Subject: Robot arm for dipping and sanding casting clusters

Hello,

We build equipment for investment foundries. Our customers still dip and sand heavy wax clusters by hand or with hoists. We want a floor-standing six-axis robot arm of our own for this work, and expect to sell about 60 a year. It competes with mid-priced industrial robots, so cost matters, but not at the expense of two-shift running.

The arm must carry 210 kg, gripper included, with the centre of mass up to 240 mm in front of the tool flange and 100 mm off its axis. The wrist centre must reach at least 2.4 m from the waist axis. Tanks and sanders stand all round, so there can be no dead sector. The three main joints should reach 75° a second. The flange must turn a cluster at 25 rev/min, at least 300° each way from its middle position. Grippers bolt to an ISO 9409-1-160-6-M10 flange and need switched compressed air close behind the wrist.

The air is full of slurry splashes and fine sand: IP54, please. The supply is 400 V three-phase, 13 kW at most. Our control cabinet, with its drives, stands outside the cell. If the control fails, something mechanical must halt each of the three main joints at full load and speed.

The foot has to fit a floor area of 1.4 by 1.3 m and is anchored to concrete. The whole machine, with whatever it stands on, may weigh 1.8 t, and an ordinary fork truck must be able to move the robot.

We would make it in our own machine shop, with castings from a jobbing foundry. There is no budget for permanent moulds or press tools. Our large milling machine holds only about 0.15 mm on a big bore; the lathes do far better.

Regards,
Head of Engineering

## Design

**What the cluster asks of each joint**

The payload weighs 210 × 9.81 = 2,060 N. The flange lies 230 mm from the wrist centre, so the load acts √(470² + 100²) = 481 mm from it. For A2 and A3 the worst case is the arm stretched level.

| Joint | Needed at rest | Rated torque | Speed |
|---|---|---|---|
| A1 waist | no weight, only acceleration | 5,000 N m | 86°/s |
| A2 shoulder | 10,950 N m (estimate), 4,900 after balancing | 5,250 N m | 84°/s |
| A3 elbow | payload 2,060 × 1.57 = 3,230, wrist 85 × 9.81 × 1.10 = 920 N m | 5,250 N m | 84°/s |
| A4 roll | payload 2,060 × 0.481 = 990 N m | 1,390 N m | 100°/s |
| A5 bend | payload 990 N m | 1,360 N m | 110°/s |
| A6 spin | 2,060 × 0.10 = 206 N m | 870 N m | 184°/s |

The main motors give 30 N m up to 3,000 rpm. At 205 to 1 that is 6,150 N m before losses, and 84°/s takes 2,870 rpm. The wrist motors give 9 N m. A6 runs at 121 to 1, so 3,710 rpm turns the flange at 30.7 rev/min.

**Where the reach and the weight go**

| Choice | Taken | Alternative, and why it loses |
|---|---|---|
| Shoulder | 335 mm in front of the waist axis | Over the waist, the same reach puts the payload 335 mm further from A2: 690 N m more |
| Help for A2 | Gas-over-oil cylinder | A counterweight 0.6 m behind A2 needs 6,050 / (9.81 × 0.6) = 1,030 kg and breaks the 1.8 t limit |
| Wrist motors | In a row behind the elbow | At the wrist, their 30 kg sits 1.3 m further out: A2 needs 5,280 N m and has 5,250. They would also hang over the slurry |
| Link | One link with a closed box on its back | Without the box, the 15 mm back plate, about 220 mm wide at its narrowest, would see about 300 MPa from A1's rated torque with the link upright, less what the ribs take |

A link of 1,250 mm and a forearm of 1,100 mm with a 55 mm offset reach 335 + 1,250 + 1,101 = 2,686 mm. The surplus keeps ordinary dips away from the stretched pose.

**Carrying A2 without a second reducer**

The balancer has a 63 mm bore and a 28 mm rod. At about 146 bar its 2,500 mm² pull 36.5 kN, on a lever of 166 mm: 6,050 N m. Two nitrogen accumulators, 2 l together, keep the pressure rise moderate.

The price is side load. A hot cylinder pulls 45 kN, 158 mm beside the reducer's bearings, which is 7,100 N m of tilt. The controller therefore limits A1 to 5,400 N m once the link leans more than 30° forward. About 86% of that reaches the bearings, partly at right angles to the balancer's tilt, which brings the sum to about their rated 11,000, with no margin; the reducer's maker must confirm it.

**A link that resists twist**

The link is 80 mm deep in its lattice, with a box 70 mm deep and 10 mm thick on its back. The box encloses about 12,300 mm², so A1's 5,000 N m gives 5,000,000 / (2 × 12,300 × 10) = 20 MPa of shear between the core holes. At a hole's edge it is about 80, and 200 at A1's peak, so fatigue there has to be worked out.

Nine M16 screws of class 12.9 hold each arm reducer's carrier. At 134 kN each, friction of 0.15 and a radius of 95 mm, they hold 17,200 N m against a peak of 13,100. A torque wrench may leave only 84 kN, which holds 10,800; a dowel and a diamond pin, 180 mm apart, take the rest at 13 kN each. In the forearm's softer alloy these screws get 38 mm of thread; in the iron column, 28.

**Gears that a 0.15 mm bore cannot centre**

The main reducers' seats have about 0.2 mm of play, too much for a pinion that meshes with three gears at once. At A2 and A3 a turned sleeve stands in the reducer's mouth and takes the motor's spigot, with 0.03 mm of play at each end.

**Three drives through one neck**

The A6 shaft runs inside the A5 tube, which runs inside the A4 tube. Mitre gears and toothed belts in the fork carry A5 and A6 on. The tube and shaft have pointed splines that enter funnels, so the whole wrist draws off once the neck band and the twelve nuts under it are removed. A bearing in the near cheek takes most of the wrist's side moment.

**Stopping a waist that turns more than once round**

A1 covers 370°, so a fixed stop would block it. The turntable's dog drags a ring that carries the buffers against two lugs in the base. A2 and A3 have fixed lugs. Each buffer folds at 100 kN over 41 mm, 4.1 kJ against an estimated 3.8 kJ, and is changed after one blow. That holds only with the drives cut: A2's motor, still pushing at its peak on a buffer radius of 225 mm, adds 13,100 × 0.041 / 0.225 = 2,390 J to that joint's estimated 3.7 kJ, 6.1 kJ in all. So the need is missed. Before release the three main joints must get end switches that trip the cabinet's stop circuit without the control, early enough that no drive still pushes when a buffer is touched. The model doesn't have these switches yet. Their places and cams have to be worked out, above all for a waist that turns more than once round, and so has their timing: a buffer is met 2° past the end of its joint's range, which at the waist's 86°/s leaves switch, circuit and drive 2 / 86 = 0.023 s.

**What 60 a year allows**

Wooden patterns pay at this volume; permanent moulds don't.

| Pieces | Material | Process | What it asks |
|---|---|---|---|
| Base, turntable, column, link, fork, tilting body | Ductile iron | Sand casting, milling | 1.4° draft, 4 mm stock on most milled faces |
| Forearm (T6), belt cover, connection boxes | A356 | Sand casting, milling | Deep threads; capped core holes in the forearm |
| Pinions, waist gears | 16MnCr5 | Turned, hobbed, hardened, ground | Pinion keyways end in an undercut |
| Shafts, balancer pins, guide rod, tool flange | 42CrMo4 | Turned | Run-out for the hob at splines |
| Pulleys, coupling, sleeves, cartridge | C45 | Turned; belt teeth milled | Open ends for broaches |
| Floor plate, drag ring, pads, lids, brackets, fork pockets | S235, DC01 | Flame- or laser-cut, bent or welded; pocket tubes sawn | Flat blanks, except for the tubes |
| Cable tube, hose post, bearing spacer | S235 | Turned | |
| Round cover, guard | 6061-T6 | Turned, sawn | |
| Hose bush | PA12 | Sintered from powder | Two halves, to close round finished hoses |
| Gaskets | Foam, NBR | Laser-cut | |

Motors, reducers, bearings, seals, mitre gears, belts, balancer and buffers are bought. The resolver board is our own.

**Hoses across an elbow that turns 274°**

The harness rises through the waist's 56 mm tube. Power and signal hoses climb the link and cross A3 in a free arch. They are clamped untwisted at mid-range, so each end sees 137° over 1.24 m, or 110°/m against the hose's 180. The tightest bend is estimated at R114, against R100 allowed. A valve on the forearm feeds two air lines to the neck.

**Building it and getting back in**

1. Bolt the base to its plate. Lower in the waist reducer, centre gear, drag ring and turntable.
2. Mount the A1 motor and lower the column over it.
3. Add the shoulder drive, link and balancer, then the forearm with its reducer.
4. Fit the rear pulleys, the A4 reducer, belts and motors, then plug in the wrist's shafts and build the wrist up from the fork.
5. Lay the hoses, charge the balancer, grease and master the joints.

Changing the A1 motor means lifting the column off its dowels. The balancer must be let down, with the link upright or slung, before a pin or its hose is undone. Should the hose burst at full reach, A2 has all 10,950 N m to hold, so the main motors are bought with a brake for 60 N m: the load, itself an estimate, takes 10,950 / 205 = 53.

**Verdict against the order**

- Payload: the other drives hold it by calculation; A2, with 4,900 of 5,250 N m at full reach and under 5,000 anywhere, is too close on an estimated load, so the arm must be weighed and the sum redone. The flange reducer's bearing has still to be confirmed for about 600 N m of tilt.
- Two-shift running: to be tested. The hardest-worked bearings of the wrist belts are estimated at 20,000 hours at top speed.
- Reach: met, 2,686 mm against 2,400.
- No dead sector: met, 370° against 360. The harness twists with the waist in its tube, 185° over about 1 m against 180°/m allowed: it needs more free length, and its life there is to be tested.
- Main joint speed: met, 84°/s at the slowest against 75.
- Flange: met, 30.7 rev/min against 25 and ±350° against 300. It can't spin endlessly.
- Tool flange and switched air: met, six M10 on a 160 mm circle, and air 0.3 m behind the wrist centre.
- Floor area: met; the plate is 1,220 × 1,080 mm against 1,400 × 1,300. Its anchors have still to be worked out for the overturning load.
- Mass: estimated at 1,550 kg with the plate; to be weighed.
- 13 kW at 400 V: missed when A2 and A3 lift together at full reach and speed, (4,900 + 4,150) × 1.47 = 13.3 kW before losses. The controller must cap their sum; then to be tested over a real dipping cycle.
- IP54: to be tested. The column's sheet covers have no gaskets, so the motors and reducers rely on their own seals and must be ordered to IP54.
- Mechanical stops: missed, 4.1 kJ against 6.1 with a drive still pushing; once end switches cut the drives in time, 4.1 against 3.8 is close and to be tested. After a full-speed hit on the stop at A3's folded end, the belt cover may touch the link or its guide rod and must be inspected; the lug or the cover has to be changed until they clear.
- Fork truck: two pockets are provided; balance in the transport pose to be tested.
- Cost: not costed; quotes are needed first.

Other trade-offs: the hose arch swings out to about 805 mm from the arm's middle plane, which the cell must leave free, and its shape needs confirming on the first robot. The wrist's round cover is turned to suit its own fork, so the two stay a pair.

design.py (build123d, millimetres) builds the pieces and their assembly, and ends with product, the parts list, where each made piece names the folder of its shop programs. Its other words: bodies: what moves as one, the first standing still; joins: how the copies of a body hold; joints: a tree, each at 0 in the pose drawn; stops: copies that meet at the end of a range; loops: pins that close a linkage; couples: gears, screws, belts and cables; followers: pushed along until they touch; cables: drawn only; order: each copy with the way it comes from, and how far; show: about six seconds of the product at work; stands: false if it is held, hung or bolted down; mounted: what a wall, door or bench holds; pushed: stays until it is moved on; yearly: how many are made in a year; spec: the ratings, loads, sizes and flows of such a product; drives: what moves each axis; tools: tool points with their payload. Part 1 of 6:

FILE: design.py
"""Six-axis shell-making robot, 210 kg, on its floor plate."""

import math
from collections import defaultdict, namedtuple
from contextlib import contextmanager
from functools import cache

from build123d import *


# ---------------------------------------------------------------- kinds of feature
# "side" is the way that a face looks; "level" and "floor" are measured on that axis, "spots" on the other two.
Holes = namedtuple("Holes", "side level spots d depth kind through frame chamfer", defaults=("drill", False, None, 0))  # drill, tap, fine (a tap), ream, sink
Round = namedtuple("Round", "side level floor centre d cored island mouth", defaults=(0, 0, None))  # a seat that fits has a mouth, with a lead-in
Flat = namedtuple("Flat", "side level floor outline rim", defaults=(False,))  # rim: only its edge holds metal
Bevel = namedtuple("Bevel", "side level outline size")  # a chamfer round a face's outer edge
Turned = namedtuple("Turned", "start outside inside nose funnel", defaults=((), None, None))  # steps of (diameter, up to z); long leads at the two ends, as (height, length)
Groove = namedtuple("Groove", "d start width inside", defaults=(False,))
Gear = namedtuple("Gear", "module teeth start end")
Key = namedtuple("Key", "width height length depth rise")  # depth in the shaft, rise in the hub
Motor = namedtuple("Motor", "square flange pilot spigot circle screw shaft reach key width body length cap stator bearing sockets")
Plug = namedtuple("Plug", "thread foot rise d reach lead")
Cycloid = namedtuple("Cycloid", "pins pin_circle pin throw crank_circle eccentric spur plate disc bearing post")
Hand = namedtuple("Hand", "back floor row roller")  # a wrist reducer: length behind its flange; the output's inner end, its roller row and half the row's width

SIDES = {"+X": (1, 0, 0), "-X": (-1, 0, 0), "+Y": (0, 1, 0), "-Y": (0, -1, 0), "+Z": (0, 0, 1), "-Z": (0, 0, -1)}
PITCH = {3: 0.5, 4: 0.7, 5: 0.8, 6: 1, 8: 1.25, 10: 1.5, 12: 1.75, 16: 2, 18: 2.5, 20: 2.5}
FINE = 1.5  # the pitch of plugs and glands
CLEAR = {3: 3.4, 4: 4.5, 5: 5.5, 6: 6.6, 8: 9, 10: 11, 12: 13.5, 16: 17.5, 20: 22}
CAP_HEAD = {3: (5.5, 2.5), 4: (7, 3), 5: (8.5, 4), 6: (10, 5), 8: (13, 6), 10: (16, 8), 12: (18, 10), 16: (24, 14), 20: (30, 17)}  # head, socket
HEX_HEAD = {16: (24, 10), 20: (30, 12.5)}  # across flats, height
LOW = (Align.CENTER, Align.CENTER, Align.MIN)
O = (0, 0)
STOCK = 4  # machining stock on castings
POINT = math.tan(math.radians(31))  # a drill's point, for each millimetre of radius
DRAFT = 0.025  # 1.4 degrees
LEAD_IN = 0.8
BREAK = 0.4  # chamfer on turned edges
EDGE, STRAY = 1.5, 2  # chamfer on cast and flame-cut edges that a hand meets, and how far past such an edge the cutter's point runs
TIGHT, SEAT, HOUSED, SLIP = 0.04, 0.008, 0.004, 0.03  # on a diameter: pressed, in a bearing (k5), round a bearing (K6), slipped in
END_PLAY = 0.2  # of a piece that slips into its seat and is shut in there
ROUTED, MILLED = 0.2, 0.12  # play on a large seat that is circled with an end mill: the router holds 0.15, the mill 0.1
BACKLASH = 0.12


def polar(r, angle, centre=O):
    return centre[0] + r * math.cos(math.radians(angle)), centre[1] + r * math.sin(math.radians(angle))


def circle(d, count, start=0, centre=O):
    return [polar(d / 2, start + 360 * k / count, centre) for k in range(count)]


def groups(d, middles, offsets, centre=O):
    return [polar(d / 2, m + o, centre) for m in middles for o in offsets]


def corners(a, b, centre=O):
    return [(centre[0] + p * a, centre[1] + q * b) for p, q in ((-1, -1), (1, -1), (1, 1), (-1, 1))]


def turned_by(points, angle, centre=O):
    return [(*polar(math.hypot(p[0], p[1]), angle + math.degrees(math.atan2(p[1], p[0])), centre), *p[2:]) for p in points]


def rounded(points, radius=0, inset=0):
    """An outline as its corner circles (a, b, r), anticlockwise; r is negative in a hollow. A point's third number is its own radius."""
    if sum(p[0] * q[1] - q[0] * p[1] for p, q in zip(points, [*points[1:], points[0]])) < 0:
        points = points[::-1]
    out = []
    for k, p in enumerate(points):
        u = (Vector(*p[:2]) - Vector(*points[k - 1][:2])).normalized()
        v = (Vector(*points[(k + 1) % len(points)][:2]) - Vector(*p[:2])).normalized()
        r = math.copysign(p[2] if len(p) > 2 else radius, u.cross(v).Z)
        reach = (r + inset) / (1 + u.dot(v))
        out.append((p[0] - reach * (u.Y + v.Y), p[1] + reach * (u.X + v.X), r))
    return out


def patch(a0, a1, b0, b1, radius=12):
    return rounded([(a0, b0), (a1, b0), (a1, b1), (a0, b1)], radius)


def point(side, level, spot=O):
    xyz = list(spot[:2])
    xyz.insert("XYZ".index(side[1]), level)
    return Vector(*xyz)


def seat(side, level, spot=O):
    """A place on a face, with z pointing out of it."""
    return Location(Plane(point(side, level, spot), x_dir=(0, 1, 0) if side[1] == "X" else (1, 0, 0), z_dir=SIDES[side]))


def upright(centre, y, angle, lean=0):
    """A place at (x, z) whose z lies at angle in that plane and leans toward +y; its x is a quarter turn behind."""
    (a, b), (c, d) = polar(1, angle), polar(1, angle - 90)
    return Location(Plane((centre[0], y, centre[1]), x_dir=(c, 0, d), z_dir=(a, lean, b)))


# ---------------------------------------------------------------- axes and pose
BASE_FACE = 47
A2 = (-335, BASE_FACE + 635)  # x, z
LINK_LENGTH, ELBOW_OFFSET, FOREARM_LENGTH, FLANGE_REACH = 1250, 55, 1100, 230
LINK_ANGLE, ARM_ANGLE, BEND_ANGLE = 37, 7, 11  # link above the level, forearm nose down, flange up from the forearm
A3 = (0, ELBOW_OFFSET)  # in the forearm
ELBOW = (LINK_LENGTH, 0)  # in the link
A2_RANGE, A3_RANGE = (-3, 143), (-269, 5)
PAYLOAD = 210

WORLD = Location()
LINK = Pos(A2[0], 0, A2[1]) * Rot(0, -LINK_ANGLE, 0)
ARM = LINK * Pos(LINK_LENGTH, 0, 0) * Rot(0, LINK_ANGLE - ARM_ANGLE, 0) * Pos(0, 0, -ELBOW_OFFSET)
WRIST = ARM * Pos(-FOREARM_LENGTH, 0, 0)
TILT = WRIST * Rot(0, BEND_ANGLE, 0)

# ---------------------------------------------------------------- motors and reducers, insides
MOTOR_KEY, SHAFT_KEY, TUBE_KEY, SMALL_KEY = Key(10, 8, 36, 5, 3.3), Key(6, 6, 16, 3.5, 2.8), Key(6, 4, 16, 2.5, 1.8), Key(5, 5, 12, 3, 2.3)
MAIN_MOTOR = Motor(180, 16, 114.3, 3.2, 200, 12, 35, 55, MOTOR_KEY, 168, 178, 215, 128, 150, (40, 80, 18), [(-34, -135), (-30, -60)])
WRIST_MOTOR = Motor(130, 12, 110, 3.5, 145, 8, 19, 40, SHAFT_KEY._replace(length=28), 129, 142, 164, 127, 108, (25, 52, 15), [(0, -96), (26, -130)])
MOTORS = {motor.square: motor for motor in (MAIN_MOTOR, WRIST_MOTOR)}
MAIN_TORQUE, WRIST_TORQUE = 30, 9  # N m, rated
TIE_SCREWS = circle(144, 4, 45)  # on the back of a main motor
PLUGS = [Plug(23, 20, 26, 24, 86, 10), Plug(17, 12, 18, 18, 64, 6)]  # power and signal

JOINT = Cycloid(52, 268, 8, 1.5, 126, 44, Gear(1.5, 67, 86, 98), 24, 16, (252, 280), [(74, -36), (100, -48), (114, 0), (100, 48), (74, 36)])
WAIST = Cycloid(60, 364, 10, 2, 210, 56, Gear(2, 57, 94, 108), 26, 18, (344, 376), [(105, -45), (140, -62), (158, 0), (140, 62), (105, 45)])
CYCLOIDS = {unit.pins: unit for unit in (JOINT, WAIST)}
JOINT_D, JOINT_FOOT, JOINT_SPIGOT, JOINT_FACE, JOINT_TOP = 330, 260, 280, 80, 83
JOINT_CIRCLE, POST_CIRCLE, POST_SPREAD = 305, 190, (-17, 0, 17)
CARRIER_TURN = 30  # the posts stand at 30, 150 and 270 degrees
CARRIER_Y = 65
CARRIER_MOUTH, DOWEL_CIRCLE, DOWEL_D, DOWEL_LENGTH = 60, 208, 16, 40  # the mouth centres the motor's sleeve; two dowels stand behind the cranks
DIAMOND_SHANK, DIAMOND_D, DIAMOND_LAND = 16.03, 15.92, 3  # one dowel of each pair is a diamond pin, which allows 0.2 on the pitch of the holes
LINK_Y = CARRIER_Y + JOINT_FACE
SLEEVE_HEAD, SLEEVE_NECK = (126, 10), (82, 20)  # diameter, and how far from the motor's face
WAIST_Z, WAIST_TOP, WAIST_FLANGE = 191, 111, (57, 87)
WAIST_D, WAIST_BODY, WAIST_FOOT, WAIST_CIRCLE, WAIST_POSTS, WAIST_SPREAD = 460, 410, 356, 434, 256, (-11.5, 0, 11.5)
HAND_D, HAND_BODY, HAND_COLLAR, HAND_OUTPUT, HAND_RECESS, HAND_BORE = 180, 146, 140, 126, 60, 45  # the three wrist reducers
HAND_FLANGE, HAND_FACE, HAND_RATIO = 18, 38, 121
LONG_HAND, SHORT_HAND = Hand(50, 2, 11, 7.5), Hand(24, 14, 23.4, 4.5)  # for A4 and A5; for A6
HAND_CASE_CIRCLE, HAND_CIRCLE, HAND_INNER_BOLTS = 162, 104, circle(80, 8, 11.25)
HAND_CASE_BOLTS, HAND_CASE_PINS, SPRING_PIN = circle(HAND_CASE_CIRCLE, 12, 15), circle(HAND_CASE_CIRCLE, 2, 90), (8, 40)
FLANGE_PINS, FLANGE_PIN = turned_by(HAND_INNER_BOLTS[::4], 22.5), (8, 32)  # two spring pins between the tool flange's screws
BEARINGS = {"61902": (15, 28, 7), "6302": (15, 42, 13), "61906": (30, 47, 9), "6006": (30, 55, 13), "61908": (40, 62, 12), "61812": (60, 78, 10),
            "61816": (80, 100, 10), "61820": (100, 125, 13), "61808": (40, 52, 7)}
NEEDLE_BEARING = (35, 55, 21)  # NA4907
SEAL, HUB_SEAL, SMALL_SEAL, COVER_SEAL = (50, 72, 8), (38, 62, 7), (17, 23, 3), (100, 125, 8)
O_RINGS = {"waist": (338, 3), "case": (284, 3), "carrier": (236, 3), "motor": (116, 3), "cover": (121, 3), "tube": (61, 2), "sleeve": (57, 2), "cartridge": (71, 2)}
GROOVE, SMALL_GROOVE = (4, 2.3), 2.8  # width and depth for a cord of 3; width for a cord of 2
# Mastering: every joint has a reamed hole on each of its two sides. They line up at the joint's zero, and only there, for a pin or a bridge gauge.
GAUGE_D, LONG_GAUGE_D, GAUGE_DEPTH = 6, 8, 10
# End stops: 2 degrees past each end of A1, A2 and A3 a cast dog meets a buffer, and a cast lug takes the blow. The buffer's three steel tubes
# fold at 100 kN over 41 mm, which is 4.1 kJ; at full load and speed A1 brings 3.8 kJ, and A2 3.7 with its fall. A buffer that was hit is changed.
# That holds only with the drives cut: one still pushing brings A2 to 6.1 kJ. The end switches that must cut them first are still to be worked out.
OVERRUN, BUFFER_W, BUFFER_H, BUFFER_L, BUFFER_PLATE, BUFFER_WALL, LUG_T = 2, 64, 20, 68, 5, 2, 38
BUFFER_TUBES = [(k * (BUFFER_W - BUFFER_H) / 2, 0) for k in (-1, 0, 1)]
BUFFER_SCREWS = BUFFER_TUBES[::2]


def motor_bolts(motor, centre=O, turn=0):
    return circle(motor.circle, 4, 45 + turn, centre)


def case_bolts(centre=O):
    return circle(JOINT_CIRCLE, 16, 11.25, centre)


def post_bolts(centre):
    return groups(POST_CIRCLE, (CARRIER_TURN, CARRIER_TURN + 120, CARRIER_TURN + 240), POST_SPREAD, centre)


def carrier_dowels(centre):
    return circle(DOWEL_CIRCLE, 3, CARRIER_TURN + 60, centre)[:2]


def sleeve_seats(centre, motor_face):
    """Room for the motor's sleeve, which touches only the first floor."""
    return [Round("-Y", motor_face, motor_face + SLEEVE_HEAD[1], centre, SLEEVE_HEAD[0] + 1, 40),
            Round("-Y", motor_face + SLEEVE_HEAD[1], motor_face + SLEEVE_NECK[1] + 1, centre, SLEEVE_NECK[0] + 2, 40)]


def buffer_holes(places):
    return [Holes("+Z", 0, BUFFER_SCREWS, 6, 14, "tap", False, at) for at in places]


def clamping_holes(centre, motor_face, depth):
    """The casting is screwed down here to be milled; caps close them afterwards."""
    spots = circle(156, 3, 90, centre) + circle(150, 3, 30, centre)
    return [Holes("-Y", motor_face - STOCK, spots, 18, depth), Holes("+Y", CARRIER_Y + STOCK, spots, 18, 14), Holes("+Y", CARRIER_Y - 10, spots, CLEAR[6], 42, through=True)]


# ---------------------------------------------------------------- floor plate and base
PLATE_X, PLATE_Y, PLATE_T = 1220, 1080, 35
PLATE_OUTLINE = patch(-PLATE_X / 2, PLATE_X / 2, -PLATE_Y / 2, PLATE_Y / 2, 20)
LOBES, BASE_CIRCLE, LOBE_BOLTS, LOBE_DOWEL = (45, 135, 225, 315), 860, (-13, -3, 13), 5
BASE_BOLTS, BASE_DOWELS = groups(BASE_CIRCLE, LOBES, LOBE_BOLTS), groups(BASE_CIRCLE, LOBES, [LOBE_DOWEL])
EYES = [(565, -495), (535, 495), (-515, -100), (150, 450)]
ANCHORS = [(-585, -490), (450, -505), (570, -350), (570, 515), (-585, -265), (-315, -495), (-585, 490), (-315, 495), (450, 505)]
SPARE_HOLES = [(-445, -495), (-585, -228), (-590, -95), (-585, -170), (-222, -395), (570, -240), (583, -512), (395, -398), (402, -353)]
PLATE_CUTS = [Holes("+Z", PLATE_T, BASE_BOLTS, 20, PLATE_T, "tap", True), Holes("+Z", PLATE_T, EYES, 16, PLATE_T, "tap", True),
              Holes("+Z", PLATE_T, BASE_DOWELS[::2], 16, PLATE_T, "ream", True), Holes("+Z", PLATE_T, ANCHORS, 24, PLATE_T, "drill", True, chamfer=0.5),
              *[Holes("+Z", PLATE_T, spots, d, PLATE_T, "drill", True, chamfer=0.5) for spots, d in ((SPARE_HOLES[:6], 16), (SPARE_HOLES[6:], 10))]]
PLATE_EDGE = Bevel("+Z", PLATE_T, PLATE_OUTLINE, EDGE)
PAD_T = BASE_FACE - PLATE_T
PAD_OUTLINE = [(*polar(BASE_CIRCLE / 2, -13), 44), (BASE_CIRCLE / 2, 0, 36), (*polar(BASE_CIRCLE / 2, 13), 44)]
PAD_HOLES = [*[(polar(BASE_CIRCLE / 2, a), 22) for a in LOBE_BOLTS], (polar(BASE_CIRCLE / 2, LOBE_DOWEL), 18)]

BASE_FLANGE, LOBE_TOP, BASE_TOP, BASE_BACK = 100, 82, 300, 388
DECK = WAIST_Z + WAIST_FLANGE[0]
BASE_FOOT = rounded([p for a in LOBES for p in turned_by([(446, -146, 60), (474, 0, 500), (446, 146, 60)], a)])
BASE_DRUM = [(0, 90), (402, 90), (400, 99), (383, 110, 30), (356, BASE_TOP, 4), (342, BASE_TOP, 4), (339, DECK - 4, 10),
             (253, DECK - 4, 5), (250, DECK + STOCK), (0, DECK + STOCK)]
BASE_ROOM = [(0, 20), (368, 20), (368, 100, 60), (350, 222, 20), (197, 218), (197, 280), (0, 280)]
BASE_RIB = [(236, 230), (236, 212), (372, 96), (372, 230)]
LOBE_RECESS = [(397, -128), (500, -128), (500, 128), (397, 128)]
BOX_W, BOX_H, BOX_DEPTH, BOX_FLOOR, LID_T = 160, 145, 129, 8, 3
SUNK_BOLTS, BOLT_SINK = BASE_BOLTS[0::3] + BASE_BOLTS[2::3], 15
BOX_PAD, BOXES = (-164, 160), [(-100, 162), (96, 162)]  # y, z
BOX_SCREWS, LID_SCREWS, BOARD_SCREWS, BOX_WINDOW = corners(50, 38), corners(68, 60), corners(52, 22), 56
BOX_GLANDS, GLAND_FACE = [(-30, 70), (30, 70)], -69.5
A1_RANGE, A1_GAUGE = (-185, 185), (0, -349)
# A1 turns more than once round, so the turntable's dog drags a ring, whose nose carries the buffers, against a lug of the base.
DRAG_BORE, DRAG_D, DRAG_T, DRAG_RADIUS, DRAG_NOSE, TABLE_DOG = WAIST_D + 3, 492, 40, 290, 6, 5  # the last two are half widths, in degrees
DRAG_SWING = A1_RANGE[1] + OVERRUN - 180 + DRAG_NOSE + TABLE_DOG
DRAG_REACH, DRAG_LEVEL = (DRAG_RADIUS - BUFFER_W / 2 - 2, DRAG_RADIUS + BUFFER_W / 2 + 2), DECK + 1 + BUFFER_H / 2
DRAG_BUFFERS = [Rot(0, 0, 180 + side * DRAG_NOSE) * Pos(DRAG_RADIUS, 0, DRAG_LEVEL - DECK) * Rot(-90 * side, 0, 0) for side in (-1, 1)]
BASE_LUG_TOP = DECK + BUFFER_H + 2
BASE_LUGS = [rounded(turned_by([(r, side * t) for r, t in ((DRAG_REACH[0], BUFFER_L), (342, BUFFER_L), (332, BUFFER_L + LUG_T), (DRAG_REACH[0], BUFFER_L + LUG_T))],
                               180 + side * (DRAG_SWING + DRAG_NOSE)), 4) for side in (-1, 1)]
# The A1 reducer drains from just over its lower seal, through a pipe that passes between two ribs and out through the drum.
DRAIN_ANGLE, DRAIN_LEVEL, DRAIN_D, DRAIN_THREAD, DRAIN_LENGTH = 112.5, 11, 10, 8, 170
DRAIN_AT = Rot(0, 0, DRAIN_ANGLE) * seat("+X", WAIST_BODY / 2, (0, WAIST_Z + DRAIN_LEVEL))
BASE_CUTS = [
    Round("-Z", BASE_FACE - 5, BASE_FACE, O, 970, 720),
    Holes("-Z", BASE_FACE, BASE_BOLTS, CLEAR[20], 40, "drill", True), Holes("-Z", BASE_FACE, BASE_DOWELS, 16, 40, "ream", True),
    *[Flat("+Z", LOBE_TOP + 5, LOBE_TOP, rounded(turned_by(LOBE_RECESS, a), 26)) for a in LOBES],
    Holes("+Z", LOBE_TOP, SUNK_BOLTS, 33, BOLT_SINK, "sink"),
    Round("+Z", DECK + 5, DECK, O, 514, 380), Round("+Z", DECK, 215, O, WAIST_BODY + ROUTED, 390, mouth=DECK),
    Holes("+Z", DECK, circle(WAIST_CIRCLE, 16, 11.25), 12, 30, "tap", True), Holes("+Z", BASE_TOP, [A1_GAUGE], GAUGE_D, GAUGE_DEPTH, "ream"),
    Holes("+X", BASE_BACK, [(y + a, z + b) for y, z in BOXES for a, b in BOX_SCREWS], 8, 16, "tap"),
    Holes("+Z", DRAIN_LENGTH - 2, [O], DRAIN_D + 4, 26, "drill", True, DRAIN_AT)]
BASE_PAD = Flat("+Z", 236, 40, patch(BASE_BACK, BASE_BACK + 42, -191, 187, 10))  # its near side is the face for the boxes
BASE_EDGE = Bevel("-Z", BASE_FACE, BASE_FOOT, EDGE)

BOX_OUTLINE = patch(-BOX_W / 2, BOX_W / 2, -BOX_H / 2, BOX_H / 2, 12)
BOX_ROOM = rounded([(p * a, q * b) for p, q, way in ((1, 1, 1), (-1, 1, -1), (-1, -1, 1), (1, -1, -1))
                    for a, b in [(71, 50), (58, 50), (58, 63.5)][::way]], 6)
BOX_TOP_PAD, BOX_PAD_END = patch(-20, 62, BOX_H / 2 - 6, BOX_H / 2 + 4, 3), 100
GLAND_RISE, GLAND_REACH, LEAD_D = 18, 34, 11
FOAM_T, REBATE, EARTH = 3, 2, (-50, 0)  # the lid squeezes its gasket by a third, and lands on metal; the earth screw
REBATE_OUTLINE = [(a, b, r + 4) for a, b, r in BOX_ROOM]
BOX_FIXINGS = {"-X": (3 - BOX_W / 2, [(44, 88), (44, 22), (-43, 26)]), "+Y": (BOX_H / 2 + 1.5, [(-10, 14), (-10, 90)])}  # for a conduit's bracket; screws close them
BOX_CUTS = [
    Flat("-Z", -4, 0, patch(-92, 92, -84, 84)), Round("-Z", 0, BOX_FLOOR + 3, O, BOX_WINDOW),
    Holes("-Z", 0, BOX_SCREWS, CLEAR[8], BOX_FLOOR + 2, "drill", True), Holes("-Z", 0, BOARD_SCREWS, 3, BOX_FLOOR + 2, "tap", True),
    Flat("+Z", BOX_DEPTH + 4, BOX_DEPTH, patch(-92, 92, -84, 84)), Flat("+Z", BOX_DEPTH, BOX_DEPTH - REBATE, REBATE_OUTLINE, True),
    Holes("+Z", BOX_DEPTH, LID_SCREWS, 5, 12, "tap"), Holes("-Z", 0, [EARTH], 5, BOX_FLOOR + 2, "tap", True), Holes("+Z", BOX_FLOOR + 2, [EARTH], 28, 2, "sink"),
    Holes("+Z", BOX_FLOOR + 2, BOX_SCREWS, 15, 2, "sink"), Holes("+Z", BOX_FLOOR + 2, BOARD_SCREWS, 10, 2, "sink"),
    Holes("-Y", GLAND_FACE - 3, BOX_GLANDS, 28, 3, "sink"), Holes("-Y", GLAND_FACE, BOX_GLANDS, 20, 8, "fine", True),
    *[f for side, (level, spots) in BOX_FIXINGS.items()
      for f in (Holes(side, level + math.copysign(3, level), spots, 10, 3, "sink"), Holes(side, level, spots, 5, 13, "tap", True))]]
LID_OUTLINE = patch(-77, 77, -69, 69, 9)
POWER_PLUG, DATA_PLUG, AIR_INLET = (-32, -4), (36, -22), (36, 30)  # on the connector lid
POWER_WINDOW, POWER_SCREWS = (35, 82), corners(16, 51.5, POWER_PLUG)  # housing size 16B
BOARD_W, BOARD_H, BOARD_T, STANDOFF = 112, 96, 1.6, 30
BOARD_PLUGS, RESOLVER_PLUGS = [(-30, -36), (30, -36)], [(0, -8), (12, 12), (-12, 12)]  # data and supply; the signal hose, A1 and A2
AIR_WAY = (0, 20)  # through the window, beside them

# ---------------------------------------------------------------- waist: turntable and its gears, insides
TABLE_D, TABLE_UNDER, TABLE_TOP, TABLE_HUB, TABLE_BOLT_SEAT, A1_SEAT = 790, 301, 325, 356, 352, 392
CARRIER_TOP = WAIST_Z + WAIST_TOP
A1_TURN = 150
A1_PINION_GEAR, A1_WHEEL_GEAR, CENTRE_GEAR = Gear(2, 28, 58, 82), Gear(2, 77, 312, 332), Gear(2, 48, 284, 300)
A1_DISTANCE = A1_PINION_GEAR.module * (A1_PINION_GEAR.teeth + A1_WHEEL_GEAR.teeth) / 2
A1_MOTOR = polar(A1_DISTANCE, A1_TURN)
# The centre gear's lower bearing comes with the reducer, under the crank gears; it bears only 350 N, and the gear's g6 journal slides into it.
# The upper one is pressed onto the gear on the bench (k5), and slides into the turntable's H7 seat, whose floor shuts the gear in.
CENTRE_SLIP = 0.02
KEEPER, KEEPER_FACE = (DRAG_BORE / 2 + 2, DRAG_D / 2 - 1), DECK + DRAG_T + 0.5  # a rib under the turntable holds the drag ring down: its radii, and its face
TABLE_SECTION = [(0, 294), (190, 294), (194, TABLE_UNDER),
                 (KEEPER[0] - 1, TABLE_UNDER, 3), (KEEPER[0], KEEPER_FACE - 3), (KEEPER[1], KEEPER_FACE - 3), (KEEPER[1] + 1, TABLE_UNDER, 3),
                 (334, TABLE_UNDER), (338, TABLE_UNDER + 8), (TABLE_D / 2, TABLE_UNDER + 8),
                 (TABLE_D / 2 - 0.5, TABLE_TOP - EDGE), (TABLE_D / 2 - 0.5 - EDGE - STOCK, TABLE_TOP + STOCK), (222, TABLE_TOP + STOCK),
                 (218, 322), (149, 322, 4), (146, TABLE_HUB + 2, 5), (0, TABLE_HUB + 2)]
TABLE_NOTCH = [(300, -430), (430, -430), (430, 260), (338, 260), (338, 124), (369, 96), (369, -184), (300, -184)]
TABLE_BOSS = rounded(turned_by([(-84, -92), (-60, -92), (-36, -68, 30), (36, -68, 30), (60, -92), (92, -92), (92, -60), (72, -36, 30), (72, 36, 30),
                                (92, 60), (92, 92), (60, 92), (36, 68, 30), (-36, 68, 30), (-60, 92), (-84, 92), (-88, 58), (-63, 26, 30),
                                (-63, -26, 30), (-88, -58)], A1_TURN, A1_MOTOR), 12)
TABLE_BOLTS = groups(WAIST_POSTS, (A1_TURN + 60, A1_TURN + 180, A1_TURN + 300), WAIST_SPREAD)
NEAR_FOOT_BOLTS = [(-205, -262), (-125, -268), (-25, -268), (95, -268), (205, -268)]
FAR_FOOT_BOLTS, SHELF_BOLTS = [(-288, 173), (-245, 173)], [(266, 173), (306, 173), (286, 205)]
COLUMN_BOLTS, COLUMN_DOWELS = NEAR_FOOT_BOLTS + FAR_FOOT_BOLTS + SHELF_BOLTS, [(150, -268), (-165, -262)]
STAND_BOLTS = [(x, 326) for x in (-192, -164, -108, -70)]  # for the far fork pocket
TABLE_PORTS = [polar(66, A1_TURN + a) for a in (-120, 120)]  # grease goes in at one while the other vents, and drives the old down and out of the drain
TABLE_DOG_OUTLINE = rounded([polar(r, side * TABLE_DOG) for r, side in zip((*DRAG_REACH, *DRAG_REACH[::-1]), (-1, -1, 1, 1))], 4)
TABLE_DOG_END = BASE_LUG_TOP + 5
FINGER_ANGLE, FINGER_BEND, FINGER_RISE, FINGER_W, FINGER_T, FINGER_LEGS = 206, 394, 25, 16, 8, (32, 50)  # it points to a floor mark at A1's zero
FINGER_SCREWS = [(-25, 0), (-12, 0)]
FINGER_AT = Rot(0, 0, FINGER_ANGLE) * Pos(FINGER_BEND, 0, TABLE_TOP)
TABLE_CUTS = [
    Round("-Z", KEEPER_FACE - 4, KEEPER_FACE, O, 2 * KEEPER[1] + 6, island=2 * KEEPER[0] - 6),
    Round("-Z", 293, 298, O, 396, 330), Round("-Z", 293, CARRIER_TOP, O, WAIST_FOOT + ROUTED, 150, mouth=298),
    Round("-Z", CARRIER_TOP, 331, O, 168, 156), Round("-Z", 331, 336, O, 168, 50), Round("-Z", 336, 346 + END_PLAY, O, 100, 50, mouth=336),
    Round("-Z", 346 + END_PLAY, 347, O, 92, 50), Round("-Z", 347, 360, O, 64, 50, mouth=347),
    Holes("-Z", CARRIER_TOP, TABLE_BOLTS, CLEAR[16], 57, "drill", True),
    Round("+Z", TABLE_TOP + 5, TABLE_TOP, O, 810, island=432), Round("+Z", TABLE_HUB + 3, TABLE_HUB, O, 78, 50),
    Round("+Z", A1_SEAT + 5, A1_SEAT, A1_MOTOR, 270, 60), Round("+Z", A1_SEAT, A1_SEAT - 4, A1_MOTOR, MAIN_MOTOR.pilot + ROUTED, 60, mouth=A1_SEAT),
    Holes("+Z", TABLE_HUB + 2, TABLE_BOLTS, 25, TABLE_HUB + 2 - TABLE_BOLT_SEAT, "sink"),
    Holes("+Z", TABLE_HUB + 2, TABLE_PORTS, 25, 2, "sink"), Holes("+Z", TABLE_HUB, TABLE_PORTS, 18, 20, "fine", True),
    Holes("+Z", A1_SEAT, motor_bolts(MAIN_MOTOR, A1_MOTOR, A1_TURN), 12, 23, "tap"),
    Holes("+Z", TABLE_TOP, COLUMN_BOLTS, 16, 24, "tap", True), Holes("+Z", TABLE_TOP, COLUMN_DOWELS, 16, 24, "ream", True),
    Holes("+Z", TABLE_TOP, STAND_BOLTS, 12, 24, "tap", True),
    Holes("+Z", TABLE_TOP, [A1_GAUGE], GAUGE_D, 16, "ream", True), Holes("+Z", 0, FINGER_SCREWS, 6, 16, "tap", True, FINGER_AT)]
CENTRE = Turned(270, [(80 - CENTRE_SLIP, 280), (86, CENTRE_GEAR.start), (100, CENTRE_GEAR.end), (90, A1_WHEEL_GEAR.start), (84 + 0.09, 336), (80 + SEAT, 346)], [(68, 346)])
A1_WHEEL = Turned(A1_WHEEL_GEAR.start, [(158, A1_WHEEL_GEAR.end)], [(84, A1_WHEEL_GEAR.end)])
A1_PINION = Turned(6, [(50, A1_PINION_GEAR.start), (60, A1_PINION_GEAR.end)], [(MAIN_MOTOR.shaft, MAIN_MOTOR.reach), (9, 73), (14, A1_PINION_GEAR.end)])
PINION_UNDERCUT = Groove(43, MAIN_MOTOR.reach - 5, 5, True)  # the keyway of each pinion runs out into it
CABLE_TUBE = Turned(184, [(63.8, 346), (64 - 2 * SLIP, TABLE_HUB), (76, TABLE_HUB + 5)], [(56, TABLE_HUB + 5)])
TUBE_GROOVE = Groove(O_RINGS["tube"][0], 200, SMALL_GROOVE)

# ---------------------------------------------------------------- column
NEAR_WALL, FAR_WALL, COLUMN_BOTTOM, FOOT_TOP = (-155, -180), (100, 125), TABLE_TOP - STOCK, 347  # inner and outer faces
A2_SEAT = 0
NEAR_OUTLINE = [(-306, COLUMN_BOTTOM + 10, 10), (356, COLUMN_BOTTOM + 10, 10), (336, 416, 30), (314, 571, 25), (292, 1334, -736), (*A2, 166), (-412, 362, -96)]
FAR_OUTLINE = [(-306, COLUMN_BOTTOM + 10, 10), (318, COLUMN_BOTTOM + 10, 10), (300, 412, 30), (272, 556, 30), (560, 1760, -1192), (*A2, 178),
               (-578, 628, 52), (-412, 362, -96)]
FAR_ARCH = rounded([(-212, 300), (114, 300), (114, 366), (40, 380), (24, 420), (6, 436), (5, 578), (-35, 578), (-36, 615), (-146, 615), (-170, 578),
                    (-190, 436), (-212, 420)], 7)
BARREL = [(0, -170), (160, -170), (174, -158, 40), (184, -132, 60), (184, -93, 2), (182, -90, 2), (182.5, 46, 2), (185, 49, 2), (186, 100), (185, 135), (0, 135)]
MOTOR_DIMPLE = ((-174, 48, 554), 31)  # in the barrel, round the A1 motor's corner: centre and radius
BARREL_BLEND = [(170, 70), (181, 70), (188, 90, 20), (206, 101), (170, 101)]
BARREL_BORE = [(0, -190), (146, -190), (141, A2_SEAT + 6, 10), (124, A2_SEAT + 6), (121, A2_SEAT - STOCK), (0, A2_SEAT - STOCK)]
CASE_ROOM = [(0, CARRIER_Y + STOCK), (126, CARRIER_Y + STOCK), (128, CARRIER_Y + 8), (141, CARRIER_Y + 8), (143, 59), (171, 59, 5), (174, 170), (0, 170)]
MOUTH = [(*A2, 147), (-208, 588, 46)]
FRONT_WALL = rounded([(-312, COLUMN_BOTTOM), (-288, COLUMN_BOTTOM), (-288, 400, 110), (-345, 520), (-385, 520), (-312, 400, 90)], 3)
HOOD_BACK, HOOD_KNEE, HOOD_TOP, HOOD_SLANT, HOOD_WALL = 372, 415, 602, 10, 14
HOOD_FRAME = Pos(HOOD_BACK, 0, HOOD_KNEE) * Rot(0, -HOOD_SLANT, 0)
HOOD_WINDOW = patch(-116, 38, 356, 548, 16)
HOOD_SCREWS, HOOD_TOP_SCREWS = [(-130, 346), (52, 346)], [(-130, 146), (52, 146)]
HOOD_CLIPS, HOOD_EYE = [(-149, 162), (-149, 134)], (286, -146)  # fixing points beside the cover, and one for a lifting eye
ACCESS_WINDOW, ACCESS_OUTLINE, ACCESS_SCREWS = patch(124, 206, 430, 534, 14), patch(100, 230, 406, 558, 8), corners(54, 65, (165, 482))
RELIEF_PAD, RELIEF_FACE = rounded([(254, 436), (352, 436), (326, 586), (254, 582)], 9), -187
RELIEF_SCREWS, RELIEF_CLIP = [(306, 530), (283, 492), (281, 452)], (272, 533)
RELIEF_OUTLINE = patch(214, 320, 440, 548, 6)
PANEL_T, TIE_T, TIE_CLAMP = 2, 15, (232, 510)
BUSH, BUSH_HOSES, HOSE_D = (315, 388), [(0, -14), (0, 14)], 22
BUSH_SCREWS = circle(70, 4, 45)
HOSE_BUSH = Turned(-6, [(55.8, 0), (84, 8), (60, 16)])
GLAND_PLATE = [(262, 362, 6), (*BUSH, 43), (262, 424, 6)]
POCKET_FACE, POCKET_PLATE_T = -183, 15
POCKET_PLATE = rounded([(-122, 422), (-52, 422), (-52, 396), (42, 396), (42, 586), (-122, 586)], 10)
POCKET_BOLTS = [(-25, 414), (24, 414), (24, 564), (-105, 564)]
POCKET_X, POCKET_Z, POCKET_W, POCKET_H, POCKET_WALL = (-358, 20), 484, 150, 90, 5
# A fork truck takes the robot by two pockets, with A2 at 55 and A3 at 0, which puts its weight between the cheeks of the far one.
# That one stands on the turntable, outside the balancer, and its rear cheek shuts it, so that no tine reaches the accumulators.
FAR_POCKET_Y, STAND_Y, CHEEK_X = 420, (222, 372), (-228, -150)
FAR_POCKET_X = (POCKET_X[0], CHEEK_X[1])
STAND_TOP, POCKET_UNDER, POCKET_SIDES = TABLE_TOP + POCKET_PLATE_T, POCKET_Z - POCKET_H / 2, (FAR_POCKET_Y - POCKET_W / 2, FAR_POCKET_Y + POCKET_W / 2)
STAND_FOOT = patch(CHEEK_X[0] - 8, STAND_BOLTS[-1][0] + 22, *STAND_Y, 10)
CHEEK_HEEL = [(STAND_Y[0] + 8, STAND_TOP + 12), (STAND_Y[0] + 8, STAND_TOP), (STAND_Y[1] - 8, STAND_TOP), (POCKET_SIDES[1], POCKET_UNDER - 14)]
POCKET_CHEEK = rounded([*CHEEK_HEEL, *[(y, POCKET_UNDER) for y in POCKET_SIDES[::-1]]], 3)
POCKET_STOP = rounded([*CHEEK_HEEL, *[(y, POCKET_UNDER + POCKET_H) for y in POCKET_SIDES[::-1]], (POCKET_SIDES[0], POCKET_UNDER - 5)], 3)
POCKET_HOLE = Holes("+Z", POCKET_H / 2, [(sum(POCKET_X) / 2, 0)], 18, POCKET_WALL, through=True)  # a pocket hangs by this to be painted
FOOT_CLAMP, CLAMP_FACE, CLAMP_PITCH, CLAMP_H = (-82, 388), -216, 36, 36
CLAMP_BORE, CLAMP_FLARE = HOSE_D - 0.4, 3  # a shut clamp squeezes its hoses, which bend over its rounded mouths
PIVOT, LUG_RADIUS, LUG_ANGLE, PIN_FACE = (194, 436), 175, -112.5, 234  # balancer
PIN_SEAT, PIN_DEPTH, PIN_BOSS, PIN_THREAD = 45, 56, 86, 33
STRUT = [rounded(turned_by(corners(half, 13), -30, c), 8) for half, c in ((24, (172, 398)), (75, PIVOT))]  # from wall to wall, in line with the balancer's pull
STOP_RADIUS, STOP_Y, DOG_W, DOG_END, LUG_END = 225, 139, 44, 130, 151  # dogs and lugs of A2 and A3 lie between the link and its neighbour, and pass each by 5
A2_DOG, A3_DOG = -15, 210  # angles in the link
A2_HITS = [(LINK_ANGLE + A2_DOG + end + side * OVERRUN, side) for end, side in zip(A2_RANGE, (-1, 1))]  # where the dog is, and on which side its buffer
A3_HITS = [(LINK_ANGLE - ARM_ANGLE + A3_DOG - end + side * OVERRUN, side) for end, side in zip(A3_RANGE, (1, -1))]
LUG_FACE = DOG_W / 2 + BUFFER_L


def stop_face(centre, angle, side, offset):
    """The two ends of a face of a dog or lug, offset from the radius at angle."""
    return turned_by([(STOP_RADIUS + k * BUFFER_W / 2, side * offset) for k in (-1, 1)], angle, centre)


def buffer_places(centre, hits):
    """Each leans with its lug's draft."""
    return [upright(turned_by([(STOP_RADIUS, side * LUG_FACE)], angle, centre)[0], STOP_Y, angle - 90 * side, DRAFT) for angle, side in hits]


A2_LUGS = [rounded(stop_face(A2, *hit, LUG_FACE) + stop_face(A2, *hit, LUG_FACE + LUG_T)[::-1], 4) for hit in A2_HITS]
A2_BUFFERS, A2_GAUGE = buffer_places(A2, A2_HITS), polar(STOP_RADIUS, LINK_ANGLE + A2_DOG, A2)
BARREL_HOLES = [Holes("+Z", 186, [O], 8, 16, "tap", y > CARRIER_Y, upright(A2, y, angle)) for y, angle in ((-125, 56), (40, 72), (70, 33))]  # for hose clips
BARREL_PLUGS, PLUG_SEAT = [Pos(A2[0], y, A2[1]) * Rot(0, lean, 0) for y, lean in ((-110, 50), (-6, 0))], 180  # lifting points
COLUMN_CUTS = [
    *[Flat("-Z", TABLE_TOP - 5, TABLE_TOP, patch(*strip)) for strip in ((-330, 390, -306, -140), (-330, 390, 56, 240), (-330, -270, -160, 76), (340, 390, -160, 76))],
    Holes("-Z", TABLE_TOP, COLUMN_BOLTS, CLEAR[16], 27, "drill", True), Holes("-Z", TABLE_TOP, COLUMN_DOWELS, 16, 27, "ream", True),
    Flat("+Z", FOOT_TOP + 6, FOOT_TOP, patch(-320, 310, -306, -218)), Flat("+Z", FOOT_TOP + 6, FOOT_TOP, patch(-330, -205, 153, 212)),
    Flat("+Z", FOOT_TOP + 6, FOOT_TOP, patch(247, 340, 153, 240)),
    Round("+Y", CARRIER_Y + 9, CARRIER_Y + 4, A2, 292, 240), Round("+Y", CARRIER_Y + 5, CARRIER_Y, A2, JOINT_FOOT + ROUTED, 40, mouth=CARRIER_Y + 4),
    Round("+Y", CARRIER_Y, A2_SEAT + SLEEVE_NECK[1], A2, CARRIER_MOUTH + 2, 40),
    Holes("+Y", CARRIER_Y, post_bolts(A2), 16, 32, "tap"), Holes("+Y", CARRIER_Y, carrier_dowels(A2), DOWEL_D, DOWEL_LENGTH / 2 + 1, "ream"),
    Round("+Y", PIN_FACE + 5, PIN_FACE, PIVOT, 104), Round("+Y", PIN_FACE, PIN_FACE - PIN_DEPTH, PIVOT, PIN_SEAT, mouth=PIN_FACE),
    Holes("+Y", PIN_FACE - PIN_DEPTH, [PIVOT], 16, PIN_THREAD, "tap", True),
    *buffer_holes(A2_BUFFERS), Holes("+Y", FAR_WALL[1], [A2_GAUGE], LONG_GAUGE_D, FAR_WALL[1] - FAR_WALL[0], "ream", True),
    Round("-Y", A2_SEAT - 5, A2_SEAT, A2, 246, 40), *sleeve_seats(A2, A2_SEAT), *BARREL_HOLES,
    Holes("-Y", A2_SEAT, motor_bolts(MAIN_MOTOR, A2), 12, 17, "tap"),
    *[Flat("-Y", POCKET_FACE - 5, POCKET_FACE, patch(*part)) for part in ((-130, 50, 418, 594), (-58, 50, 390, 450))],
    Holes("-Y", POCKET_FACE, POCKET_BOLTS, 12, 28, "tap", True),
    Holes("-Y", NEAR_WALL[1], ACCESS_SCREWS, 6, 14, "tap"), Holes("-Y", RELIEF_FACE, RELIEF_SCREWS, CLEAR[8], 32, "drill", True),
    Holes("-Y", NEAR_WALL[1], [(BUSH[0] + a, BUSH[1] + b) for a, b in BUSH_SCREWS], 5, 12, "tap"), Round("-Y", NEAR_WALL[1] - 1, NEAR_WALL[0] + 1, BUSH, 56),
    Holes("-Y", CLAMP_FACE, [FOOT_CLAMP], 10, 20, "tap"),
    *[Holes("+Z", PLUG_SEAT, [O], 18, 15, "fine", False, at) for at in BARREL_PLUGS],
    Holes("+X", HOOD_BACK, HOOD_SCREWS, 6, HOOD_WALL, "tap", True, WORLD), Holes("+X", 0, HOOD_TOP_SCREWS, 6, HOOD_WALL, "tap", True, HOOD_FRAME),
    Holes("+X", 0, HOOD_CLIPS, 6, HOOD_WALL, "tap", True, HOOD_FRAME), Holes("+Z", HOOD_TOP, [HOOD_EYE], 12, HOOD_WALL + 1, "tap", True, WORLD),
    Holes("-Y", RELIEF_FACE, [RELIEF_CLIP], 5, 10, "tap")]
COLUMN_CLAMPING = clamping_holes(A2, A2_SEAT, 18)
COVER_Y, COVER_BOTTOM, COVER_SLOPE, COVER_T, COVER_WING = (-140, 62), 244, 158, 2, (32, 52)  # wing: reach, height
SHELF_T, SHELF_X, SHELF_Y, SHELF_DROP = 8, (240, 333), (155, 368), (80, 4)
SHELF_TOE, SHELF_CORNERS = 26, (25, 6)  # the large corner clears the end of the foot's milled seat
TANK, TANK_BOLTS = (244, 345, 238, 364, 154), [(258, 344), (312, 344), (312, 275)]  # x, y, height of the block with the first accumulator
TANK_STEP, TANK_HEAD, TANK_PORT, OIL_HOSE_D, OIL_WAY = 20, 204, (326, 138), 20, 12  # the block's head reaches over the balancer's eye, and takes its hose
# An arm on the block's far side carries the second accumulator and the fittings to fill, read and let down the oil.
TANK_ARM, FLASK_AXIS, FLASK_D, FLASK_LENGTH, FLASK_THREAD = (46, 64, 56), (400, 49), 150, 166, 33  # the arm's width, length and height
FLASK_AT, SERVICE_X, SERVICE_THREAD = seat("-X", TANK[0], FLASK_AXIS), TANK[0] + 28, (14, 12)
SERVICE_PORTS = {"Pressure gauge": seat("+Y", TANK[3], (SERVICE_X, 106)), "Filling coupling": seat("+Y", TANK[3] + TANK_ARM[1], (SERVICE_X, FLASK_AXIS[1])),
                 "Let-down valve": seat("-Z", FLASK_AXIS[1] - TANK_ARM[2] / 2, (SERVICE_X, FLASK_AXIS[0] + 8))}
# The balancer. Each eye turns on a sealed spherical bearing GE 40, whose ball a screw clamps to a hollow pin, and the pin's collar to its casting.
BALL_BORE, BALL_D, BALL_W, EYE_D, EYE_W, PIN_COLLAR, END_WASHER_T = 40, 53, 28, 92, 24, (58, 12), 8
BALANCER_Y = PIN_FACE + PIN_COLLAR[1] + 4 + BALL_W / 2

BALANCER_PIN = Turned(2 - PIN_DEPTH, [(PIN_SEAT + TIGHT, 0), PIN_COLLAR, (46, BALANCER_Y - BALL_W / 2 - PIN_FACE), (BALL_BORE - 0.01, BALANCER_Y + BALL_W / 2 - 0.5 - PIN_FACE)],
                      [(CLEAR[16], BALANCER_Y + BALL_W / 2 - 0.5 - PIN_FACE)])
# Its eyes go from 406 to 656 apart. A2 needs 408 to 616, and 652 with its forward buffer folded flat.
BALANCER_BORE, PISTON, GLAND, ROD_LENGTH = (56, 330), 24, 25, 350
BALANCER_PORT, PORT_REACH = (BALANCER_BORE[1] - 10, 60), 30  # an elbow on top of the cylinder, which points back along it

# ---------------------------------------------------------------- link: x along it from A2, z across
LINK_RIBS, LINK_WEB, LINK_BACK, LINK_BOLT_SEAT, BOWL_FLOOR = LUG_END + 5, 221, 236, 234, 204
RIB, POCKET_CORNER = 13, 13
LINK_OUTLINE = [(0, 14, 196), (292, -192, -132), (690, 120, 203), (840, -400, -312), (*ELBOW, 174), (860, 1030, -900)]
NODES = dict(a=(62, 192), b=(378, 158), c=(534, 141), d=(692, 126), e=(850, 122), f=(1130, 126), g=(112, 132), h=(302, 50), i=(364, 77), j=(421, 76),
             k=(521, 89), l=(682, 80), m=(786, 55), n=(786, -16), o=(348, 23), p=(417, 11), q=(557, -12), r=(700, -21), s=(832, -21), t=(886, -22),
             u=(160, -58), v=(328, -51), w=(539, -66), x=(685, -74), y=(835, -78), z=(890, -83), A=(168, 16), B=(140, 84), C=(850, 50),
             D=(1086, 44), E=(1082, -24), F=(1122, -116))
CELLS = ["abihg", "bckji", "cdlk", "deCml", "jklmnrqp", "hijpo", "opqwv", "qrxw", "rsyx", "stzy", "mCsn", "ghAB", "Ahovu", "efDC", "CDEts", "tEFz"]
LINK_LUGS, LINK_CLAMPS = [(652, -80), (783, -86), (884, -88)], [(474, 38), (713, 30)]
ROD_ROOT, ROD_Y, ROD_LEAN, ROD_FACE = (394, 166), 196, 44, 17
LINK_ROD = Pos(ROD_ROOT[0], ROD_Y, ROD_ROOT[1]) * Rot(0, -ROD_LEAN, 0)
ROD_BOSS = turned_by(patch(-14, 9, -9, ROD_FACE, 2), ROD_LEAN, ROD_ROOT)  # the drill starts square on it
LUG = polar(LUG_RADIUS, LUG_ANGLE)
DOGS = [rounded(stop_face(c, angle, -1, DOG_W / 2) + stop_face(c, angle, 1, DOG_W / 2)[::-1], 4) for c, angle in ((O, A2_DOG), (ELBOW, A3_DOG))]
A3_GAUGE_ANGLE = 168  # in the link
LINK_GAUGES = [polar(STOP_RADIUS, A2_DOG), polar(STOP_RADIUS, A3_GAUGE_ANGLE, ELBOW)]
CLAMP_PAD, CLAMP_PAD_T = rounded([(432, 22, 12), (736, 10, 14), (736, 54, 14), (516, 72, 60), (432, 58, 12)]), 6
LINK_WINDOW, RIB_HOLES = rounded(turned_by(corners(12, 9), -7, (244, 119)), 3), [(888, -62), (143, 103)]
GREASE_PORTS = [(0, 100), (0, -40), (LINK_LENGTH, 100), (LINK_LENGTH, -100)]
# From hub to hub the link's back is a closed box, which takes A1's torque when the link stands upright: 1350 kN m a radian, and 50 MPa at the rated torque.
SPINE = [(178, -46, 176), (690, -73, 128), (1072, -78, 120)]  # x, and the lower and upper edge of its foot
SPINE_TOP, SPINE_WALL, SPINE_LEAN, SPINE_PAD = 306, 10, (26, 8, 14), 5  # its lower side, upper side and ends lean in by so much
SPINE_CLAMPS = [(474, 34), (714, 34)]  # for the hoses
SPINE_HOLES = [(x, 40) for x in (300, 594, 880)]  # the core hangs in these; caps close them
LINK_CUTS = [
    *[f for c in (O, ELBOW) for f in (Round("-Y", LINK_Y - 5, LINK_Y, c, 346, 250), Round("-Y", LINK_Y, LINK_Y + 6, c, JOINT_SPIGOT + ROUTED, 260, mouth=LINK_Y))],
    Holes("-Y", LINK_Y, case_bolts() + case_bolts(ELBOW), CLEAR[12], LINK_BACK - LINK_Y, "drill", True),
    Holes("+Y", LINK_BACK, case_bolts() + case_bolts(ELBOW), 20, LINK_BACK - LINK_BOLT_SEAT, "sink"),
    Round("+Y", LINK_BACK + 5, PIN_FACE, LUG, PIN_COLLAR[0] + 4), Round("+Y", PIN_FACE, PIN_FACE - PIN_DEPTH, LUG, PIN_SEAT, mouth=PIN_FACE),
    Holes("+Y", PIN_FACE - PIN_DEPTH, [LUG], 16, PIN_FACE - PIN_DEPTH - LINK_RIBS, "tap", True),
    Holes("-Y", DOG_END, LINK_GAUGES[:1], LONG_GAUGE_D, GAUGE_DEPTH, "ream"), Holes("-Y", LINK_RIBS, LINK_GAUGES[1:], LONG_GAUGE_D, 30, "ream", True),
    Holes("+Y", SPINE_TOP, LINK_GAUGES[1:], LONG_GAUGE_D + 4, SPINE_TOP - LINK_RIBS - 28),
    Holes("-Y", LINK_WEB - CLAMP_PAD_T, LINK_CLAMPS, 24, CLAMP_PAD_T + LINK_BACK - LINK_WEB, "drill", True), Holes("-Y", LINK_RIBS, RIB_HOLES, 6, 12, "tap"),
    Holes("+Y", SPINE_TOP + SPINE_PAD, SPINE_CLAMPS, 10, SPINE_PAD + SPINE_WALL, "tap", True),
    Holes("+Y", LINK_BACK, GREASE_PORTS, 25, LINK_BACK - LINK_BOLT_SEAT, "sink"), Holes("+Y", LINK_BOLT_SEAT, GREASE_PORTS, 18, 30, "fine", True),
    Holes("+Z", ROD_FACE, [O], 10, ROD_FACE + 18, "ream", False, LINK_ROD)]
ROD_D, ROD_LENGTH_OUT = 11, 140


def pinion(seat):
    """Input pinion of A2 or A3, measured from its motor's face."""
    gear = Gear(JOINT.spur.module, 17, CARRIER_Y + JOINT.spur.start - 1 - seat, CARRIER_Y + JOINT.spur.end + 2 - seat)
    return Turned(6, [(SEAL[0], CARRIER_Y + 20 - seat), (21, gear.start), (28.5, gear.end)], [(MAIN_MOTOR.shaft, MAIN_MOTOR.reach), (9, gear.end)]), gear


def motor_sleeve(seat):
    """It stands in the mouth of the reducer's carrier and takes the motor's spigot, so one turned piece centres the pinion in its three gears."""
    end = CARRIER_Y - seat + 10
    shape = Turned(0, [SLEEVE_HEAD, SLEEVE_NECK, (CARRIER_MOUTH - SLIP, end)], [(MAIN_MOTOR.pilot + SLIP, 4), (SEAL[1], 16), (SEAL[0] + 3, end)])
    return shape, Groove(O_RINGS["sleeve"][0], end - 6.5, SMALL_GROOVE)


# ---------------------------------------------------------------- forearm: x from A3 toward the motors, z up from A4
NOSE, REAR, ARM_WALL, A3_SEAT, A3_BACK = -766, 162, 10, -62, 36
# x, blend, then the half section's corners (y, z) from the top down
ARM_ROWS = [
    (-752, 11, [(33, 81), (49, 65), (65, 49), (81, 33), (81, -33), (65, -49), (49, -65), (33, -81)]),
    (-680, 6, [(34, 88), (52, 74), (69, 60), (85, 45), (85, -45), (69, -59), (52, -73), (34, -86)]),
    (-510, 6, [(36, 97), (54, 82), (72, 66), (91, 49), (91, -48), (73, -65), (55, -82), (36, -99)]),
    (-400, 6, [(38, 103), (57, 87), (76, 70), (95, 54), (95, -47), (76, -71), (62, -88), (38, -111)]),
    (-300, 6, [(46, 120), (66, 102), (77, 82), (99, 58), (99, -46), (78, -82), (75, -99), (42, -127)]),
    (-200, 7, [(56, 150), (75, 132), (78, 100), (102, 61), (102, -45), (79, -80), (78, -124), (52, -149)]),
    (-100, 8, [(60, 177), (77, 161), (79, 104), (102, 63), (102, -45), (79, -68), (78, -154), (60, -172)]),
    (20, 8, [(62, 199), (77, 185), (79, 104), (97, 63), (97, -45), (79, -60), (78, -184), (62, -198)]),
    (110, 8, [(63, 211), (77, 197), (79, 104), (83, 63), (83, -45), (79, -60), (78, -201), (63, -215)]),
    (REAR + STOCK, 8, [(64, 216), (77, 202), (78.5, 104), (80, 63), (80, -45), (78.5, -60), (77, -207), (64, -221)])]
A3_RECESS, A3_PAD = patch(-96, 96, A3[1] - 96, A3[1] + 96, 28), patch(-89, 89, A3[1] - 89, A3[1] + 89, 22)
BELT_PITCH, BELT_W, BELT_LAND = 8, 12, 0.7  # belts and pulleys
GROOVE_R, GROOVE_DEPTH, GROOVE_FLANK, TIP_R = 2.7, 3.6, 9, 0.9  # the groove of ISO 13050 H8M
MOTOR_TEETH, TUBE_TEETH, REAR_BELT, WRIST_TEETH, WRIST_BELT = 22, 33, 62, 24, 75
MOTOR_SPACING, CROSS, BELT_BACK = 137.3, 203, 1.5
BELT_SETTING, BELT_HOOK, TAKE_UP = 1.2, 4, 2  # the A4 and A5 motors go in nearer the middle, to take their belts, and are levered out along their flanges' slots to tension them
HAND_HOLE, HAND_HOLE_D, HAND_HOLE_CAPS = (121, 0), 48, (204, -208)  # one over each of these belts, to guide it on and pluck it
WRIST_MOTORS = [(0, MOTOR_SPACING), O, (0, -MOTOR_SPACING)]  # A4, A6, A5
A4_BELT, A5_BELT, BULKHEAD, PULLEY_SCREW = 117, 136, (82, 96), 151.5
VALVE, VALVE_TOP, POST, POST_FOOT = (-268, 0), 146, (68, 0), 218
VALVE_SCREWS, JUNCTION_SEAT = corners(28, 27, VALVE), 11
JUNCTION, VALVE_HEIGHT, HOLDER_RISE, AIR_D = (-312, -222, 38, 34), 94, 26, 6  # the block: x, half width, height
FITTINGS, FITTING_LENGTH = [Pos(JUNCTION[1] - 1, -15.5, 19) * Rot(0, 60, 0), Pos(-276, JUNCTION[2], 19) * Rot(-90, -25, 0)], 56  # power and signal
# An arm under the block carries both hoses across the link's plane, in the one sector round A3 that the link never enters.
HOSE_ARM_T, ARM_CLAMP, ARM_HOLDER = 8, (-306, 280), (-212, 90)
HOSE_ARM = rounded([(JUNCTION[0], -JUNCTION[2]), (JUNCTION[1], -JUNCTION[2]), (JUNCTION[1], JUNCTION[2] + 2), (-240, 46), (-240, 70), (-192, 70), (-192, 110), (-272, 122),
                    (-272, 298), (-340, 298), (-340, 110), (JUNCTION[0], 60)], 8)
HOSE_ARM_EDGES = [Bevel("+Z", HOSE_ARM_T, HOSE_ARM, 0.5), Bevel("-Z", 0, HOSE_ARM, 0.5)]
# From the link's upper clamp to the arm's, the hoses stand in a free arch over the elbow, which follows A3 by bending. Both clamps are shut on the hoses'
# length marks with A3 in the middle of its range and the hoses untwisted; as posed, the arch has swung to one side. Its corners (x, y, z)
HOSE_ARCH = [(-10, 450, -50), (-80, 710, 10), (-260, 660, 210)]
AIR_VALVE = (-249, 0)
AIR_VALVE_SCREWS = [(AIR_VALVE[0] - 15, 0), (AIR_VALVE[0] + 15, 0)]
ARM_BOSSES, ARM_BOSS_FACE = [(-85, -92), (128, 138), (118, -30)], -88
GROMMET, GROMMET_D, GROMMET_WALL = (15, -92), 40, (-79, -68)
GROMMET_PAD, CLIP_HOLES = patch(-46, -12, -108, -66, 12), [(108, 139), (55, -140)]
SLOPE_HOLES = [Pos(-689, -66, -63) * Rot(133, 0, 0), Pos(-305, -74, -98) * Rot(118, 0, 0)]  # for the air lines' clips
ARM_WEDGE, WEDGE_FACE, WEDGE_HOLE = [(-326, 93, 6), (-196, 103, 21)], -77, (-284, 96)  # the flat side runs out in a point on the upper slope
A3_LUG = rounded([p for hit, way in zip(A3_HITS, (1, -1)) for p in [*stop_face(A3, *hit, LUG_FACE), stop_face(A3, *hit, LUG_FACE + LUG_T / 2)[1]][::way]], 4)  # one for both buffers
A3_BUFFERS, A3_GAUGE = buffer_places(A3, A3_HITS), polar(STOP_RADIUS, LINK_ANGLE - ARM_ANGLE + A3_GAUGE_ANGLE, A3)
# The lug's blow goes through the far wall, and the rim and floor of the reducer's room, to the carrier. So these swell inward round it.
FAR_SWELL = [(NOSE, 0), (-420, 0), (-320, 12), (-120, 12), (0, 0), (REAR, 0)]  # x, and what the far wall gains
ROOM_BACKING, BACKING_TAPER = [(0, 45), (189, 45, 12), (189, 130), (0, 130)], 3  # it leans by so many degrees, and runs out toward the bulkhead
BOLT_BOSS, NOSE_DEPTH, NOSE_CORE = 26, LONG_HAND.back + 12, 136  # the carrier's screws take 38 of thread in the tempered alloy
# Behind the bulkhead a cap shuts in the bearing that locates both rear pulleys. It passes the middle motor's hole.
BEARING_CAP, BEARING_CAP_T, BEARING_CAP_SCREWS = (72, WRIST_MOTOR.pilot - 1), 3, circle(100, 4, 45)
LEAD_WAYS = {axis: [polar(9.5, a), polar(13.5, a + 45)] for axis, a in (("A3", 135), ("A4", 45), ("A6", -45), ("A5", -135))}  # power and signal, through the grommet
